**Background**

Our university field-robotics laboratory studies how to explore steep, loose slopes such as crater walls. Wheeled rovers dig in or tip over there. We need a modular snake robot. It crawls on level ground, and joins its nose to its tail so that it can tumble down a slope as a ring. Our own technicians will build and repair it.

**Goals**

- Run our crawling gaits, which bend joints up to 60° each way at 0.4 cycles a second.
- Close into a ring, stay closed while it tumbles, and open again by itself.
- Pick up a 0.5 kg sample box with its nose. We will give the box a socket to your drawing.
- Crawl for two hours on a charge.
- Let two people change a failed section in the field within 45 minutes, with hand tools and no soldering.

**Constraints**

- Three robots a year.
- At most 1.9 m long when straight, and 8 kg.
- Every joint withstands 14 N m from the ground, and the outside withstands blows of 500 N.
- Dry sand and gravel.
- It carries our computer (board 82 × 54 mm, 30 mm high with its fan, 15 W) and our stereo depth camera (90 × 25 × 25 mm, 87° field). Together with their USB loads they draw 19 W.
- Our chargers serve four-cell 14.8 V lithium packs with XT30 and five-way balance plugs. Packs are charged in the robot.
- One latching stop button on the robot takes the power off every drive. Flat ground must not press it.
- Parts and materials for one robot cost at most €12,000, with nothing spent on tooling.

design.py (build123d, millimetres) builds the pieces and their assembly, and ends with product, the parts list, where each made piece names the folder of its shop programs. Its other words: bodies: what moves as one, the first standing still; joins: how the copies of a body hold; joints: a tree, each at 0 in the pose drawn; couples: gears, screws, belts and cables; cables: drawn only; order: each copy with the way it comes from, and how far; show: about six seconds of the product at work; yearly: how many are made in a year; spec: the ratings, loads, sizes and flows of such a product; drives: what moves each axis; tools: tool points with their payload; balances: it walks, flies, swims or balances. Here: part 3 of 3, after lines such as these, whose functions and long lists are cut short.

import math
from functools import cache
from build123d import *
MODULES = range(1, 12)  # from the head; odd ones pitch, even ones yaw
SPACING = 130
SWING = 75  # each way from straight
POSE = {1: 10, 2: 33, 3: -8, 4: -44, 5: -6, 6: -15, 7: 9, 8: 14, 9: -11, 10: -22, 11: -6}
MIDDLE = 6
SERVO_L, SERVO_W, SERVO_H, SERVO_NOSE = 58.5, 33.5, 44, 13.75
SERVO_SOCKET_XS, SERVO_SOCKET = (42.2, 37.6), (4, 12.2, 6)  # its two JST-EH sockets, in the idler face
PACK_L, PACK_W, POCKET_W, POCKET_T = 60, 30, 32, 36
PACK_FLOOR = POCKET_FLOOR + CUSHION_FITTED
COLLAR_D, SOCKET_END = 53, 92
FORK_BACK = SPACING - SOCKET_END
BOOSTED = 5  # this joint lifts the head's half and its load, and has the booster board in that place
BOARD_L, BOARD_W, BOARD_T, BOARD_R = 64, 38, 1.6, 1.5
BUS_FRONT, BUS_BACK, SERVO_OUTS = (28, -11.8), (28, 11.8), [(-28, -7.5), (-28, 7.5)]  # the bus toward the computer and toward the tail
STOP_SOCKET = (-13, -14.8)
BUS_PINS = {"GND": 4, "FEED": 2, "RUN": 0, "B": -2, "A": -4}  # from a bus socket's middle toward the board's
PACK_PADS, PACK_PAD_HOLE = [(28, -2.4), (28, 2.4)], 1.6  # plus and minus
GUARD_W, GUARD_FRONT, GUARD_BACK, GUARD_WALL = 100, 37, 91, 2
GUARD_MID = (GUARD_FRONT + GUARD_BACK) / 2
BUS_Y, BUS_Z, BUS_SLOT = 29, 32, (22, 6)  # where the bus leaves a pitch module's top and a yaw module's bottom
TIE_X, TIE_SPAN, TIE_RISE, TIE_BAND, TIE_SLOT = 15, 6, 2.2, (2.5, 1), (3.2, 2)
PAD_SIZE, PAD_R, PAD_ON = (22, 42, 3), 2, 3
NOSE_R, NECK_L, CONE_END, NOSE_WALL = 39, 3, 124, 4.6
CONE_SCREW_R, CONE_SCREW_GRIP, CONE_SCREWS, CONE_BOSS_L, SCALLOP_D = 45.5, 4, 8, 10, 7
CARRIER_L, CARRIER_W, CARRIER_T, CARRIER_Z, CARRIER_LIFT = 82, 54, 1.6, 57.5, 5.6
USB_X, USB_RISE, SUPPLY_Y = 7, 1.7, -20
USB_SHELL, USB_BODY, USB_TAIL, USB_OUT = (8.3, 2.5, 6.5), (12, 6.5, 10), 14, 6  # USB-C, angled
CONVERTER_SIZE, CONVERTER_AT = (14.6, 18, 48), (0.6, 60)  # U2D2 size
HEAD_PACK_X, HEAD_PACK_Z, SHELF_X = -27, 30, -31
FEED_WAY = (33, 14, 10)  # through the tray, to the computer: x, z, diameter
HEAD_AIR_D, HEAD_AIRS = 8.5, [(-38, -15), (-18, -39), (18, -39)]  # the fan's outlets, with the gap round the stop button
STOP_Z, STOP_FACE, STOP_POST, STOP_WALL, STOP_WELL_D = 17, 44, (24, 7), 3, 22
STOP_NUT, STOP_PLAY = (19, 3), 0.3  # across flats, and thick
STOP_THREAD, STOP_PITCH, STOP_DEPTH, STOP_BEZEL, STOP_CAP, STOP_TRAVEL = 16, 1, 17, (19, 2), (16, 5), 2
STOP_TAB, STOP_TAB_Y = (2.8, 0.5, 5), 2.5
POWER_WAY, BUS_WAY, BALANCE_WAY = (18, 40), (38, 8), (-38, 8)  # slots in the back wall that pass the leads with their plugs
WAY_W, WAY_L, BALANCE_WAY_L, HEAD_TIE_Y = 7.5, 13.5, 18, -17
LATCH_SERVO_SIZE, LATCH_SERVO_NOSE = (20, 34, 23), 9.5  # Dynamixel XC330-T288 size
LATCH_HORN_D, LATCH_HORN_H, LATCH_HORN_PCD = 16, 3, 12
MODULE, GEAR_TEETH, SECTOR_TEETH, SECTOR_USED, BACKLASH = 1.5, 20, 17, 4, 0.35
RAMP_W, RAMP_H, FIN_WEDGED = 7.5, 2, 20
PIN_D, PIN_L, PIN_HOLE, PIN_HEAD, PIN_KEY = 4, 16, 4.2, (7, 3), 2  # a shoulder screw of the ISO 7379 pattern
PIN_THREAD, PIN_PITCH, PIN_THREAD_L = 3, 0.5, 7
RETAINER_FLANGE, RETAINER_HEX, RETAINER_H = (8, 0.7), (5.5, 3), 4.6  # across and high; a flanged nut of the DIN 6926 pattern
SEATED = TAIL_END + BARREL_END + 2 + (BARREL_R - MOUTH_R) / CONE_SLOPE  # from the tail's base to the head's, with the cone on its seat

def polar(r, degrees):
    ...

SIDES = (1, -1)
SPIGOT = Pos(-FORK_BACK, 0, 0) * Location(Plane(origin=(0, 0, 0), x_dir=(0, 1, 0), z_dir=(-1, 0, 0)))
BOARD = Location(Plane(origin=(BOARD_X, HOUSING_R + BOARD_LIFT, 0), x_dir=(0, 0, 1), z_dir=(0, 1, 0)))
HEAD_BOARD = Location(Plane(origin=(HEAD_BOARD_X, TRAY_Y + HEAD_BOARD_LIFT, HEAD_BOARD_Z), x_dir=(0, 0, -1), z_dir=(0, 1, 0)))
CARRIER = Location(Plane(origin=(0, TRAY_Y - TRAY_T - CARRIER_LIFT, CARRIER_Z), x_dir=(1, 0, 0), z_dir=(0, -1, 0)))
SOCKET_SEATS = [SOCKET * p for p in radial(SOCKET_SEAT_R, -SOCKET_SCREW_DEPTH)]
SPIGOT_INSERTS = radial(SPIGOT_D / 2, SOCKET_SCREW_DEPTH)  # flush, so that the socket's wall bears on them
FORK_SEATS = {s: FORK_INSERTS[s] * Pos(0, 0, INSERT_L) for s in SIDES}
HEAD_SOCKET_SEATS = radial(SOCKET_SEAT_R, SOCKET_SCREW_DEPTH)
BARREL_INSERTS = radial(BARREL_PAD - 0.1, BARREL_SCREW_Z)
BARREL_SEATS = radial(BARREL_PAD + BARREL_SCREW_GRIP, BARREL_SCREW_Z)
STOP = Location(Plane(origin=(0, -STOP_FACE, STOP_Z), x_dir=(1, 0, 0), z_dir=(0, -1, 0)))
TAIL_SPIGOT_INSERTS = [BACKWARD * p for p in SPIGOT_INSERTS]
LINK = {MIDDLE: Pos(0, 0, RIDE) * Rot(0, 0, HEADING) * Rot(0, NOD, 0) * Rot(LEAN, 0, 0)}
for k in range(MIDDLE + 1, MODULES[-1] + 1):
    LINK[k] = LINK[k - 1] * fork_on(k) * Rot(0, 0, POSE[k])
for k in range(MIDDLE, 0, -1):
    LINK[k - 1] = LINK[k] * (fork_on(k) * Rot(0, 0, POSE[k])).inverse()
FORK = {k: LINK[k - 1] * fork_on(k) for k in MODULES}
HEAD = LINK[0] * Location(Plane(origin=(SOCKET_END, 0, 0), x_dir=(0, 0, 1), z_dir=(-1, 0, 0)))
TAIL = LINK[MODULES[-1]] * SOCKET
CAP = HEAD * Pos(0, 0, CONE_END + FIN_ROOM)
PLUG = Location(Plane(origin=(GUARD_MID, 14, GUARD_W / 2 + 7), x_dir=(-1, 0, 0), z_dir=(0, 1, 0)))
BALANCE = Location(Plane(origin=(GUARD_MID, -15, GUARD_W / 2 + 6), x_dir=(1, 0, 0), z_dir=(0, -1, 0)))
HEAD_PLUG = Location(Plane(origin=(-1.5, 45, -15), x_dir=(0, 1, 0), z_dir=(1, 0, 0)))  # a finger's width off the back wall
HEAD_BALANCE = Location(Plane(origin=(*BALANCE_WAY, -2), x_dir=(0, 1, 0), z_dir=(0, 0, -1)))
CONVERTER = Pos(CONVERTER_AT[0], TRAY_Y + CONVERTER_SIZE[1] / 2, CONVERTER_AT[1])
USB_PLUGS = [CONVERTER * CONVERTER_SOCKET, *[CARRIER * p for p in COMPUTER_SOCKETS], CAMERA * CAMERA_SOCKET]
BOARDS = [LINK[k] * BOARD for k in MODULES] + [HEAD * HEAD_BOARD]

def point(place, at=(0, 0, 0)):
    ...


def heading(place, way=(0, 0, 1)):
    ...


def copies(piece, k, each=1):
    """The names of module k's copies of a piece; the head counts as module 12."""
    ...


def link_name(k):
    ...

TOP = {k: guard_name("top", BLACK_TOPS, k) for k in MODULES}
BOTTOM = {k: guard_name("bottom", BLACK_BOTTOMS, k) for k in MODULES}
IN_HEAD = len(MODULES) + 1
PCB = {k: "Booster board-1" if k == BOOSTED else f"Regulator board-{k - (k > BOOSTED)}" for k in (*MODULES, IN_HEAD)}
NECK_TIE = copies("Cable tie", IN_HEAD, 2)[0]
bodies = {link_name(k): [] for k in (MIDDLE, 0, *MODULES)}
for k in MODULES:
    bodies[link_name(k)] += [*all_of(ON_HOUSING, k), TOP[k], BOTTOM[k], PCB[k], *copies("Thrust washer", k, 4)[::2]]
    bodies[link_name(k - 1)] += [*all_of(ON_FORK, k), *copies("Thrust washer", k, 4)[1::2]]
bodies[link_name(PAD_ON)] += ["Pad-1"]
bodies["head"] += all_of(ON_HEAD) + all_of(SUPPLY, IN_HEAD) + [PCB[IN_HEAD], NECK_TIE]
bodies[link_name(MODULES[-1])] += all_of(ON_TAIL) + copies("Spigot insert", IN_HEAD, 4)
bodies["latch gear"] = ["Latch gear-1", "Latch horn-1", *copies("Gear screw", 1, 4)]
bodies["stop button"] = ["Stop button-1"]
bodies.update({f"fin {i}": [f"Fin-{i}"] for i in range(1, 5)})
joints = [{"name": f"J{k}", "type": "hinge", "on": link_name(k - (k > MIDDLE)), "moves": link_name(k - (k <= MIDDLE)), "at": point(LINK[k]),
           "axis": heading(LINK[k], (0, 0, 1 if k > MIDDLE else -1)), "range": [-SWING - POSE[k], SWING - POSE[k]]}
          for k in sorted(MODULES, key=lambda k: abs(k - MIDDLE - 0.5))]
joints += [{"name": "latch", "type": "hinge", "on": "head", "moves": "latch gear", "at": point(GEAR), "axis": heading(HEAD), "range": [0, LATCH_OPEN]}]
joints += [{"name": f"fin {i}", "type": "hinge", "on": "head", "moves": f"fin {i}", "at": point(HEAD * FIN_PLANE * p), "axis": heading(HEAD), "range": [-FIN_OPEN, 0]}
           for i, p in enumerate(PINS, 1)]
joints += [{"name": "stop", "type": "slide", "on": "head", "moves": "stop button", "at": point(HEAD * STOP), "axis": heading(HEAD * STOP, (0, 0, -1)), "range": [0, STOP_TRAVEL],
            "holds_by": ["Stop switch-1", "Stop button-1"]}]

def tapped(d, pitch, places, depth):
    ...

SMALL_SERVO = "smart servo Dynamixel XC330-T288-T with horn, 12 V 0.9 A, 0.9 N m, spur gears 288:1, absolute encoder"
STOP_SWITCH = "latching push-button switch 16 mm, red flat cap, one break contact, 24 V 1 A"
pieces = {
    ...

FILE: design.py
    "Latch horn": {"bought": SMALL_SERVO, "finish": "black plastic", "grams": 1,
                   "threads": tapped(2, 0.4, [Pos(*polar(LATCH_HORN_PCD / 2, 90 * i), LATCH_HORN_H) for i in range(4)], LATCH_HORN_H - 0.2)},
    "Stop switch": {"bought": STOP_SWITCH, "finish": "#e8c428 plastic", "material": "PA6", "grams": 5,
                    "threads": [{"male": True, "d": STOP_THREAD, "pitch": STOP_PITCH, "from": [0, 0, 0], "to": [0, 0, -STOP_POST[1] - 3]}]},
    "Stop nut": {"bought": "panel nut M16 x 1, 19 across flats", "finish": "steel", "material": "brass C360", "grams": 3,
                 "threads": tapped(STOP_THREAD, STOP_PITCH, [Location()], STOP_NUT[1])},
    "Stop button": {"bought": STOP_SWITCH, "finish": "#b01010 plastic", "material": "PC", "grams": 1},
    "USB plug": {"bought": "USB-C plug, angled, moulded on its lead", "finish": "black plastic", "material": "PVC", "grams": 2},
    "Clevis pin": {"bought": "threaded clevis pin: shoulder screw 4 x 16 with M3 x 7, hexagon socket", "finish": "steel", "material": "stainless steel 303", "grams": 2.7,
                   "threads": [{"male": True, "d": PIN_THREAD, "pitch": PIN_PITCH, "from": [0, 0, -PIN_L], "to": [0, 0, -PIN_L - PIN_THREAD_L]}]},
    "Pin retainer": {"bought": "flanged nylon-insert lock nut M3, 5.5 across flats, flange 8", "finish": "zinc steel", "material": "cold-heading steel C10C", "grams": 0.6,
                     "threads": tapped(PIN_THREAD, PIN_PITCH, [Location()], RETAINER_H)},
    "Socket screw": {"bought": "ISO10642 M3x12", "finish": "blackened steel"},
    "Guard screw": {"bought": "ISO4762 M3x50", "finish": "black anodised aluminium", "material": "aluminium 7075-T6"},  # it clamps only PLA, with some 200 N
    **{f"{name} insert": {"bought": "INSERT M3x6"} for name in ("Housing", "Fork", "Spigot", "Guard", "Barrel", "Cone", "Tail")},
    **{f"{name} screw": {"bought": "TAPPING 2.9x9.5"} for name in ("Board", "Computer")},
    **{f"{name} screw": {"bought": f"ISO4762 {size}", "finish": "blackened steel"} for name, size in (
        ("Housing", "M3x12"), ("Servo", "M2.5x6"), ("Horn", "M2.5x12"), ("Fork", "M3x12"), ("Barrel", "M3x8"),
        ("Camera", "M3x6"), ("Cone", "M3x10"), ("Latch servo", "M2x6"), ("Gear", "M2x8"), ("Tail", "M3x10"))},
}


def put(names, place, way=(0, 0, 1), travel=60):
    return {"put": [names] if isinstance(names, str) else names, "from": heading(place, way), "travel": travel}


def each(names, place, seats, travel=20):
    """One step for each screw or insert, along its own axis."""
    return [put(name, place * seat, travel=travel) for name, seat in zip(names, seats)]


def group(name, first, *steps):
    return {"group": name, "steps": [{"put": [first]}, *steps]}


def board_steps(k):
    place = BOARDS[k - 1]
    way_in = {"put": [PCB[k]], "path": [heading(place, (0, 0, 4)), heading(place, (-80, 0, 0))]} if k == IN_HEAD else put(f"@board {k}", place, travel=20)
    return [way_in, put(copies("Board screw", k, 2), place, travel=40)]


def module_groups(k):
    """Each fork half lies on its cheek while its shims and thrust stack are dropped over its hub; then the housing is lowered onto it."""
    link, fork = LINK[k], FORK[k]
    case, horn, washers, cages = copies("Servo screw", k, 8), copies("Horn screw", k, 8), copies("Thrust washer", k, 4), copies("Needle cage", k, 2)
    felts, filters = copies("Felt ring", k, 2), copies("Housing filter", k, 4)
    stack = {s: [put(name, fork, (0, 0, -s), 70) for name in (copies("Thrust shim", k, 2)[i], washers[2 * i + 1], cages[i], felts[i], washers[2 * i])] for i, s in enumerate(SIDES)}
    return [
        group(f"horn fork {k}", f"Horn fork-{k}", put(f"Fork insert-{2 * k}", fork, (0, 0, -1), 15), *each(copies("Spigot insert", k, 4), fork * SPIGOT, SPIGOT_INSERTS),
              put(copies("Drive sleeve", k, 4), fork, travel=15), *stack[1]),
        group(f"idler fork {k}", f"Idler fork-{k}", put(f"Fork insert-{2 * k - 1}", fork, travel=15), *stack[-1]),
        group(f"guard {k}", BOTTOM[k], put(copies("Guard insert", k, 4), link, (0, 1, 0), 15)),
        group(f"horn case {k}", f"Horn housing-{k}", put(filters[:2], link, (0, 0, -1), 25)),
        group(f"housing {k}", f"Idler housing-{k}", put(copies("Housing insert", k, 3), link, travel=15), put(filters[2:], link, travel=25),
              put([f"Servo-{k}", f"Servo horn-{k}", f"Servo idler-{k}"], link, travel=40), put(f"@horn case {k}", link, travel=40),
              put(copies("Housing screw", k, 3), link, travel=40), put(case[:4], link, travel=15), put(case[4:], link, (0, 0, -1), 15),
              put(copies("Servo plug", k, 2), link, (0, 0, -1), 15)),
        group(f"horn side {k}", f"@horn fork {k}", put(f"@housing {k}", fork, (0, 0, -1), 70), put(horn[:4], fork, travel=20)),
        group(f"module {k}", f"@idler fork {k}", put(f"@horn side {k}", fork, travel=70), put(horn[4:], fork, (0, 0, -1), 20),
              *each(copies("Fork screw", k, 2), fork, FORK_SEATS.values()), *board_steps(k), put(f"Pack cushion-{k}", link), put(f"Pack-{k}", link))]


# The plugs come on the leads of their packs and boards; they are listed at the step where they are mated
order = [group(f"board {k}", PCB[k], put(f"Voltmeter-{k}", place, travel=15)) for k, place in zip(MODULES, BOARDS)]
order += [g for k in MODULES for g in module_groups(k)]
order += [
    group("chassis", "Head chassis-1", *each(copies("Barrel insert", 1, 4), HEAD, BARREL_INSERTS),
          put(copies("Air filter", 1, len(HEAD_AIRS)), HEAD, (0, 0, -1), 15), *board_steps(IN_HEAD),
          put("Camera-1", HEAD, (0, 1, 0), 40), put(copies("Camera screw", 1, 2), HEAD, (0, -1, 0)), put("Bus converter-1", HEAD, travel=80),
          put("Stop nut-1", HEAD, travel=30), put(["Stop switch-1", "Stop button-1"], HEAD * STOP, travel=30),
          put("Computer-1", HEAD, travel=90), put(copies("Computer screw", 1, 4), HEAD, (0, -1, 0), 40),
          put(f"Pack cushion-{IN_HEAD}", HEAD, travel=80), put(f"Pack-{IN_HEAD}", HEAD, travel=80), put(copies("USB plug", 1, 4), HEAD, travel=25)),
    group("barrel", "Head barrel-1", put(copies("Cone insert", 1, CONE_SCREWS), HEAD, travel=15), put("Barrel filter-1", HEAD, (0, 1, 0), 20)),
    group("latch", "Head cone-1", put(["Latch servo-1", "Latch horn-1"], HEAD, (0, 0, -1), 40), put(copies("Latch servo screw", 1, 4), HEAD, travel=15),
          put("Latch gear-1", HEAD, travel=15), put(copies("Gear screw", 1, 4), HEAD, travel=15), put(copies("Fin bush", 1, 4), HEAD, travel=15),
          *[put(name, HEAD, travel=15) for name in copies("Fin", 1, 4)], put("Cap-1", HEAD, travel=20), put(copies("Clevis pin", 1, 4), HEAD, travel=35),
          put(copies("Pin retainer", 1, 4), HEAD, (0, 0, -1), 40)),
    group("tail", "Tail base-1", *each(copies("Spigot insert", IN_HEAD, 4), TAIL, TAIL_SPIGOT_INSERTS), put(copies("Tail insert", 1, 4), TAIL, travel=15),
          put("Tail cup-1", TAIL, travel=30), put(copies("Tail screw", 1, 4), TAIL)),
    {"put": [f"@module {MIDDLE}"]}]
for k in range(MIDDLE + 1, IN_HEAD + 1):
    order += [put(f"@module {k}" if k in MODULES else "@tail", LINK[k - 1], (1, 0, 0), 30), *each(copies("Socket screw", k - 1, 4), LINK[k - 1], SOCKET_SEATS)]
for k in range(MIDDLE - 1, 0, -1):
    order += [put(f"@module {k}", LINK[k], (-1, 0, 0), 30), *each(copies("Socket screw", k, 4), LINK[k], SOCKET_SEATS)]
order += [put("@chassis", HEAD, travel=30), *each(copies("Socket screw", IN_HEAD, 4), HEAD, HEAD_SOCKET_SEATS, 45),
          {"put": [NECK_TIE], "in_place": "tied"}, put("@barrel", HEAD, travel=110),
          *each(copies("Barrel screw", 1, 4), HEAD, BARREL_SEATS), put("@latch", HEAD, travel=30), put(copies("Cone screw", 1, CONE_SCREWS), HEAD, travel=40),
          put([f"Pack plug-{IN_HEAD}", f"Regulator plug-{IN_HEAD}"], HEAD, (0, 1, 0), 20), put(f"Balance plug-{IN_HEAD}", HEAD, (-1, 0, 0), 20)]
for k in MODULES:
    order += [put(f"@guard {k}", LINK[k], (0, -1, 0), 40), put(TOP[k], LINK[k], (0, 1, 0), 45), put(copies("Guard screw", k, 4), LINK[k], (0, 1, 0)),
              put([f"Pack plug-{k}", f"Regulator plug-{k}"], LINK[k], travel=15), put(f"Balance plug-{k}", LINK[k], travel=15),
              {"put": copies("Cable tie", k, 2), "in_place": "tied"}]
order += [put("Pad-1", LINK[PAD_ON], (0, 0, -1), 15)]

joins = [[f"Voltmeter-{k}", PCB[k], "solder"] for k in MODULES]
joins += [[name, f"Servo-{k}", "press"] for k in MODULES for name in copies("Servo plug", k, 2)]  # held by its friction lock
joins += [[f"USB plug-{i}", f"{host}-1", "press"] for i, host in enumerate(("Bus converter", "Computer", "Computer", "Camera"), 1)]  # held by its detents
joins += [[name, f"Horn fork-{k}", "press"] for k in MODULES for name in copies("Drive sleeve", k, 4)]

joins += [[name, TOP[k] if k % 2 else BOTTOM[k], "tie"] for k in MODULES for name in copies("Cable tie", k, 2)] + [[NECK_TIE, "Head chassis-1", "tie"]]
hosts = [(copies("Barrel insert", 1, 4), "Head chassis-1"), (copies("Cone insert", 1, CONE_SCREWS), "Head barrel-1"),
         (copies("Tail insert", 1, 4) + copies("Spigot insert", IN_HEAD, 4), "Tail base-1")]
for k in MODULES:
    hosts += [(copies("Housing insert", k, 3), f"Idler housing-{k}"), (copies("Guard insert", k, 4), BOTTOM[k]),
              ([f"Fork insert-{2 * k - 1}"], f"Idler fork-{k}"), ([f"Fork insert-{2 * k}", *copies("Spigot insert", k, 4)], f"Horn fork-{k}")]
joins += [[name, host, "press"] for names, host in hosts for name in names]  # knurled, and melted in
joins += [["Pad-1", BOTTOM[PAD_ON], "glue"], ["Bus converter-1", "Head chassis-1", "glue"]]  # both by adhesive tape
joins += [[name, f"{half} housing-{k}", "glue"] for k in MODULES for name, half in zip(copies("Housing filter", k, 4), ("Horn", "Horn", "Idler", "Idler"))]
joins += [["Barrel filter-1", "Head barrel-1", "glue"]] + [[name, "Head chassis-1", "glue"] for name in copies("Air filter", 1, len(HEAD_AIRS))]
joins += [[f"Pack cushion-{k}", f"Idler housing-{k}" if k in MODULES else "Head chassis-1", "glue"] for k in (*MODULES, IN_HEAD)]
joins += [[f"Pack cushion-{k}", f"Pack-{k}", "clamp"] for k in (*MODULES, IN_HEAD)]


def run(k, corners, d):
    """A lead on link k from corner to corner, each corner rounded."""
    place, corners = LINK[k] if k else HEAD, [Vector(c) for c in corners]
    ways = [(b - a).normalized() for a, b in zip(corners, corners[1:])]
    stations = [(corners[0], ways[0])]
    for corner, before, after in zip(corners[1:], ways, ways[1:]):
        back = 3.1 * d * math.tan(math.radians(before.get_angle(after)) / 2)
        stations += [(corner - before * back, before), (corner + after * back, after)]
    return [[link_name(k), point(place, tuple(at)), heading(place, tuple(way))] for at, way in stations + [(corners[-1], ways[-1])]]


def lead(k, corners, d, finish="black rubber"):
    return {"d": d, "finish": finish, "through": run(k, corners, d)}


def pad_at(at, rise=0, pin=0, board=BOARD):
    """A pad of the regulator board, or the pin so far beside it, or a point over it."""
    return tuple(point(board, (at[0], at[1] + pin, BOARD_T + rise)))


# The leads' ways inside the guards and the head
POWER_D, BUS_D, SIGNAL_D, USB2_D, USB3_D = 2, 2, 1.3, 3, 4
RED_LEAD, BLACK_LEAD, BALANCE_LEAD = "#a01818 plastic", "black rubber", "#5a1418 plastic"
POLES = ((1, RED_LEAD), (-1, BLACK_LEAD))
SERVO_PINS = ((3.75, BLACK_LEAD), (1.25, RED_LEAD), (-1.25, "yellow plastic"), (-3.75, "green plastic"))  # ground, supply, A, B
BUS_CORES = {1: (BUS_PINS["GND"] + BUS_PINS["FEED"]) / 2, -1: BUS_PINS["B"]}  # where each of the two bus leads meets its plug
BUS_APART = BUS_D / 2 + 0.1
LOFT = 44  # the height at which leads cross the board
LOFT_RISE = LOFT - BOARD.position.Y - BOARD_T
SLANT = 55  # the servo's leads lean so far, under the guard's front wall
# How far out and how high each joint's slack hangs: at full swing a pitch joint takes 115 mm of lead, and a yaw joint 140
LOOPS = {k: (62, -10) for k in MODULES} | {1: (56, -10), 2: (62, -22), 4: (102, -32), 6: (90, -22), 8: (66, -22), 10: (94, -22)}
SERVICE_Z = 58  # the latch servo's leads loop back so far, so that the cone lifts off to unplug them
STOP_TURN = 93  # the stop button's leads pass round the tray's front edge
PLUG_LOOP = 46  # the head's supply leads loop forward so far, so that their plugs can be drawn out and parted
ARCH_AT, ARCH = 5, [((-36, 34, 68), (0, 0.3, 1)), ((-28, 46, 100), (1, 0.3, 0.7)), ((16, 62, 92), (1, 0.1, -0.5)), ((36, 44, 66), (0.1, -0.6, -1))]


def module_leads(k):
    top, (_, y, high), leads = PACK_FLOOR + PACK_L, PLUG.position, []
    for (_, finish), pad in zip(POLES, PACK_PADS):
        x = pad_at(pad)[0]
        leads += [lead(k, [(x, -2, top), (x, -2, high), (x, y - 7, high)], POWER_D, finish),
                  lead(k, [(x, y + 10, high), (x, y + 17, high), (x, y + 17, 41), (x, LOFT, 41), pad_at(pad, LOFT_RISE), pad_at(pad)], POWER_D, finish)]
    # The servo's first plug takes all four cores, and its second the ground and the supply again
    for at, x, cores, straight, far in zip(SERVO_OUTS, SERVO_SOCKET_XS, (SERVO_PINS, SERVO_PINS[:2]), (3.4, 2.2), (12, 26)):
        for pin, finish in cores:
            end, (down, along) = -SERVO_H / 2 - 1, polar(far - pin, SLANT)
            low = end - straight - down
            leads += [lead(k, [pad_at(at, 0, -pin), pad_at(at, LOFT_RISE, -pin), (pad_at(at, 0, -pin)[0], LOFT, min(low, -37)), (x + along, pin, low),
                               (x, pin, end - straight), (x, pin, end)], SIGNAL_D, finish)]
    return leads + [lead(k, [(GUARD_MID, -9, top), (GUARD_MID, -9, BALANCE.position.Z), tuple(BALANCE.position)], SIGNAL_D, BALANCE_LEAD)]


def bus_end(k, s, wire):
    """From a bus socket out of the guard on the far side, and under a tie; s is -1 toward the head and 1 toward the tail."""
    at, pin, apart = BUS_FRONT if s < 0 else BUS_BACK, -s * BUS_CORES[wire], wire * BUS_APART
    x, end, loft = GUARD_MID + 5.4 * s, GUARD_MID + (TIE_X + 3) * s, LOFT + apart
    face = GUARD_W / 2 + TIE_RISE - BUS_D / 2
    if k % 2:
        out = [(x, loft, 38 + apart), (x, BUS_Y + apart, face), (end, BUS_Y + apart, face)]
    else:
        out = [(x, loft, 42 + apart), (x, -20, 42 + apart), (x, -34, BUS_Z + apart), (x, -face, BUS_Z + apart), (end, -face, BUS_Z + apart)]
    return run(k, [pad_at(at, 0, pin), pad_at(at, LOFT_RISE + apart, pin), *out], BUS_D)


def in_head(at, high, pin=0):
    """Up from a socket of the head's board."""
    return [pad_at(at, 0, pin, HEAD_BOARD), pad_at(at, high, pin, HEAD_BOARD)]


def head_bus_end(wire):
    x, y, face = BUS_WAY[0] + wire * BUS_APART, BUS_WAY[1], BUS_D / 2 - TIE_RISE
    return run(0, [*in_head(BUS_BACK, 16.5 - 1.2 * wire, -BUS_CORES[wire]), (x, 15 - 1.2 * wire, 20), (x, y + 1.6 + wire, 9), (x, y + 1.6 + wire, face), (x, HEAD_TIE_Y - 3, face)], BUS_D)


def bus(k, wire):
    """One of the two leads over joint k: 1 holds the ground and the feed, and -1 the run line and the A and B pair."""
    far, high = (v + 3 * wire for v in LOOPS[k])
    crown = FORK[k] * Rot(0, 0, POSE[k] / 2)
    before = bus_end(k - 1, 1, wire) if k > 1 else head_bus_end(wire)
    after = [[body, at, [-v for v in way]] for body, at, way in reversed(bus_end(k, -1, wire))]
    loop = [[link_name(k - 1), point(crown, (0, high, far) if k % 2 else (0, -far, high)), heading(crown, (1, 0, 0))]]
    if k == ARCH_AT:
        loop = [[link_name(k - (x < 0)), point(crown, (x, y + 2 * wire, z + 4 * wire)), heading(crown, tuple(Vector(way).normalized()))] for (x, y, z), way in ARCH]
    return {"d": BUS_D, "finish": BLACK_LEAD, "through": before + loop + after}


def usb_lead(first, second, outs, d):
    """Between two angled plugs, each left straight for so far."""
    ends = [[tuple(point(plug, (USB_TAIL + x, 0, USB_OUT))) for x in (0, out)] for plug, out in zip((first, second), outs)]
    return lead(0, ends[0] + ends[1][::-1], d)


def head_leads():
    (x, y, z), leads = HEAD_PLUG.position, []
    (mid, y_mid, z_mid), (way_x, way_z, _) = CONVERTER.position, FEED_WAY
    back, servo = z_mid - CONVERTER_SIZE[2] / 2, CONE_END - NOSE_WALL - LATCH_SERVO_SIZE[2]
    for (s, finish), pad, feed, (pin, _) in zip(POLES, PACK_PADS, ("FEED", "GND"), SERVO_PINS[1::-1]):
        supply = tuple(point(CARRIER, (CARRIER_W / 2, SUPPLY_Y + s, CARRIER_T + USB_RISE)))
        hole = lambda side: (side * (POWER_WAY[0] + 1.2 * s), POWER_WAY[1] - 1.2 * s)
        out = lambda side, end: [(*hole(side), z), (end, y - 2.4 * s, z)]
        leads += [
            lead(0, [(-20 - 2 * s, 19, HEAD_PACK_Z), (-20 - 2 * s, 19, 18), (*hole(-1), 15), *out(-1, x - 7)], POWER_D, finish),
            lead(0, [*in_head(pad, 16), (hole(1)[0] + s, 25, PLUG_LOOP), (*hole(1), PLUG_LOOP), *out(1, x + 10)], POWER_D, finish),
            lead(0, [*in_head(BUS_FRONT, 10 + s, BUS_PINS[feed]), (way_x + s, 8.6 + s, way_z + s), (way_x + s, supply[1], way_z + s), (way_x + s, *supply[1:]), supply], SIGNAL_D, finish),
            lead(0, [*in_head(SERVO_OUTS[1], 17, -pin), (17.5 - s, 15.6, SERVICE_Z + s), (6 + s, 15.6, SERVICE_Z + s), (6 + s, 15.6, servo)], SIGNAL_D, finish)]
    for s, core in zip(SIDES, ("A", "B")):
        tab = tuple(point(STOP, (STOP_TAB[0] / 2, s * STOP_TAB_Y, 1 - STOP_DEPTH - STOP_TAB[2])))
        leads += [
            lead(0, [*in_head(BUS_FRONT, 21.3 + 0.7 * s, BUS_PINS[core]), (mid + 2 - s, 18.5 + 0.7 * s, 22 - s), (mid + 2 - s, y_mid, 22 - s), (mid + 2 - s, y_mid, back)], SIGNAL_D),
            lead(0, [*in_head(STOP_SOCKET, 12, s), (34.5 - s, 10.6, STOP_TURN), (34.5 - s, tab[1], STOP_TURN), (26 - s, *tab[1:]), tab], SIGNAL_D, RED_LEAD)]
    ttl = [(-5, y_mid, back), (-5, y_mid, 28), (-5, 12, 28), (-5, 12, 80), (3.2, 12, 80), (3.2, 12, SERVICE_Z), (-4.2, 16, SERVICE_Z), (-4.2, 16, servo)]
    return leads + [
        lead(0, [(-35, -2, HEAD_PACK_Z), (-35, -2, 22), (*BALANCE_WAY, 10), tuple(HEAD_BALANCE.position)], SIGNAL_D, BALANCE_LEAD),
        lead(0, ttl, SIGNAL_D, "yellow plastic"),
        usb_lead(USB_PLUGS[0], USB_PLUGS[1], (17, 10.6), USB2_D),
        usb_lead(USB_PLUGS[3], USB_PLUGS[2], (12, 15.6), USB3_D)]


# Rails, the same in each module and in the head:
#   14.8 V from its own pack (850 mAh, 60 A) by the XT30 pair to a 7 A fuse on the regulator board. A pack is charged where it sits, by its XT30 and balance plugs.
#   Behind the fuse, two MOSFETs block a reversed pack, and cut it off under 12.9 V or when the run line falls.
#   12 V, 5 A from the board's step-down converter. The servo rails of two modules are never joined.
#   J5 has the booster board instead: a 10 A fuse, the same cut-off, and a steady 14.8 V, 6 A from a buck-boost converter
# Each joint servo holds its driver and encoder. It takes its rail by both of its JST-EH plugs, 3 A each, and RS-485 by the first.
#   It draws a mean 0.4 A in a gait, 1 A at its rated torque and 4.9 A at stall (J5: 5.9 A), where its overload trip cuts it.
# The bus runs through every board's two JST-PH sockets, 2 A a core, as two leads over each joint
#   RS-485 comes from the head's converter.
#   The feed, 12.5 to 16.5 V, comes from all twelve packs, each through a diode and a 0.75 A resetting fuse. It carries the computer, fan and USB loads (1.5 A at most).
#   It leaves each board toward the computer by an electronic fuse, which limits it to 1.85 A and passes nothing back; the computer's own lead hangs on that of the head's board.
#   The run line, 9 V, comes from the head's pack, through a transistor that the head's cut-off opens, and then through the stop button, by two leads to that board's J7.
#   Pressed, the button latches open, and all twelve boards cut their packs off, latch servo and computer too. So does a flat head's pack, which then gives 0.05 mA like the others.
#   A break in the bus cuts the drives behind it. Those ahead are halted by the computer, or by their own bus watchdogs if it has failed, and the button still cuts them.
# In the head, 12 V feeds the latch servo (0.9 A), which takes its data from the converter's TTL port.
# The computer gives 5 V by USB to the camera (0.7 A) and the converter. It reads each servo's temperature, and halts by radio. There are no brakes.
cables = [c for k in MODULES for c in module_leads(k)] + [bus(k, wire) for k in MODULES for wire in SIDES] + head_leads()


def shape(angles, seconds, **more):
    return {"move": {f"J{k}": round(angles(k) - POSE[k], 3) for k in MODULES} | more, "seconds": seconds}


def sidewinding(phase):
    """Two waves a quarter apart run up the body, from tail to head: 40 degrees of yaw, and a little pitch to lift the parts that move."""
    wave = lambda k: math.radians(phase + 60 * k)
    return lambda k: 12 * math.cos(wave(k)) if k % 2 else 40 * math.sin(wave(k))


def curled(lift):
    """Both ends drawn in, and swung aside by J4 and J8: that halves the lift at J5 and J7."""
    return lambda k: {1: SWING, 3: SWING, 9: SWING, 11: SWING, 4: -70, 8: 70, 5: lift, 7: lift}.get(k, 0)


def ring(gap):
    """The hexagon, with the head's cone so far off its seat in the cup. The camera head makes the latched side the longest."""
    side = SOCKET_END + SEATED + FORK_BACK + gap
    ends = math.degrees(math.acos(1 - side / (4 * SPACING)))
    return lambda k: {1: ends, 11: ends, 3: 120 - ends, 9: 120 - ends, 5: 60, 7: 60}.get(k, 0)


product = {
    "name": "Snake robot",
    "yearly": 3,
    "pieces": pieces,
    "bodies": bodies,
    "joins": joins,
    "joints": joints,
    "couples": [{"follows": f"fin {i}", "drive": "latch", "ratio": -GEAR_TEETH / SECTOR_TEETH, "between": [f"Fin-{i}", "Latch gear-1"]} for i in range(1, 5)],
    # Peak is the servo's stall torque on its rail, and rated what it gives for good, which is about what a gait takes.
    # Raising the ring takes 5 N m for seconds: a servo holds 6 N m for about three minutes, and is set to trip at 60 C, which its pack bears.
    "drives": [{"joint": f"J{k}", "by": [f"Servo-{k}", f"Servo horn-{k}"], "rated": 2, "peak": 11.7 if k == BOOSTED else 9.9, "speed": 276 if k == BOOSTED else 234, "brake": False}
               for k in MODULES]
    + [{"joint": "latch", "by": ["Latch servo-1", "Latch horn-1"], "rated": 0.2, "peak": 0.9, "speed": 390, "brake": False}],
    "tools": [{"on": "Cap-1", "at": point(CAP), "payload_kg": 0.5}],
    "balances": True,  # it has no feet: it crawls by gaits that lift parts of its body, and rolls as a ring
    "cables": cables,
    "order": order,
    "show": [*[shape(sidewinding(phase), 0.6) for phase in (0, 90, 180, 270)], shape(lambda k: 0, 0.6), shape(curled(0), 1.6), shape(curled(25), 1.5),
             shape(ring(45), 1.6), shape(ring(0), 0.5), {"move": {"latch": FIN_WEDGED * SECTOR_TEETH / GEAR_TEETH}, "seconds": 0.4}],
    "spec": {"grams": 7140, "volts": 14.8, "run_hours": 2, "loads": [{"joint": f"J{MIDDLE}", "newton_metres": 14}, {"on": TOP[MIDDLE], "newtons": 500}]},
}
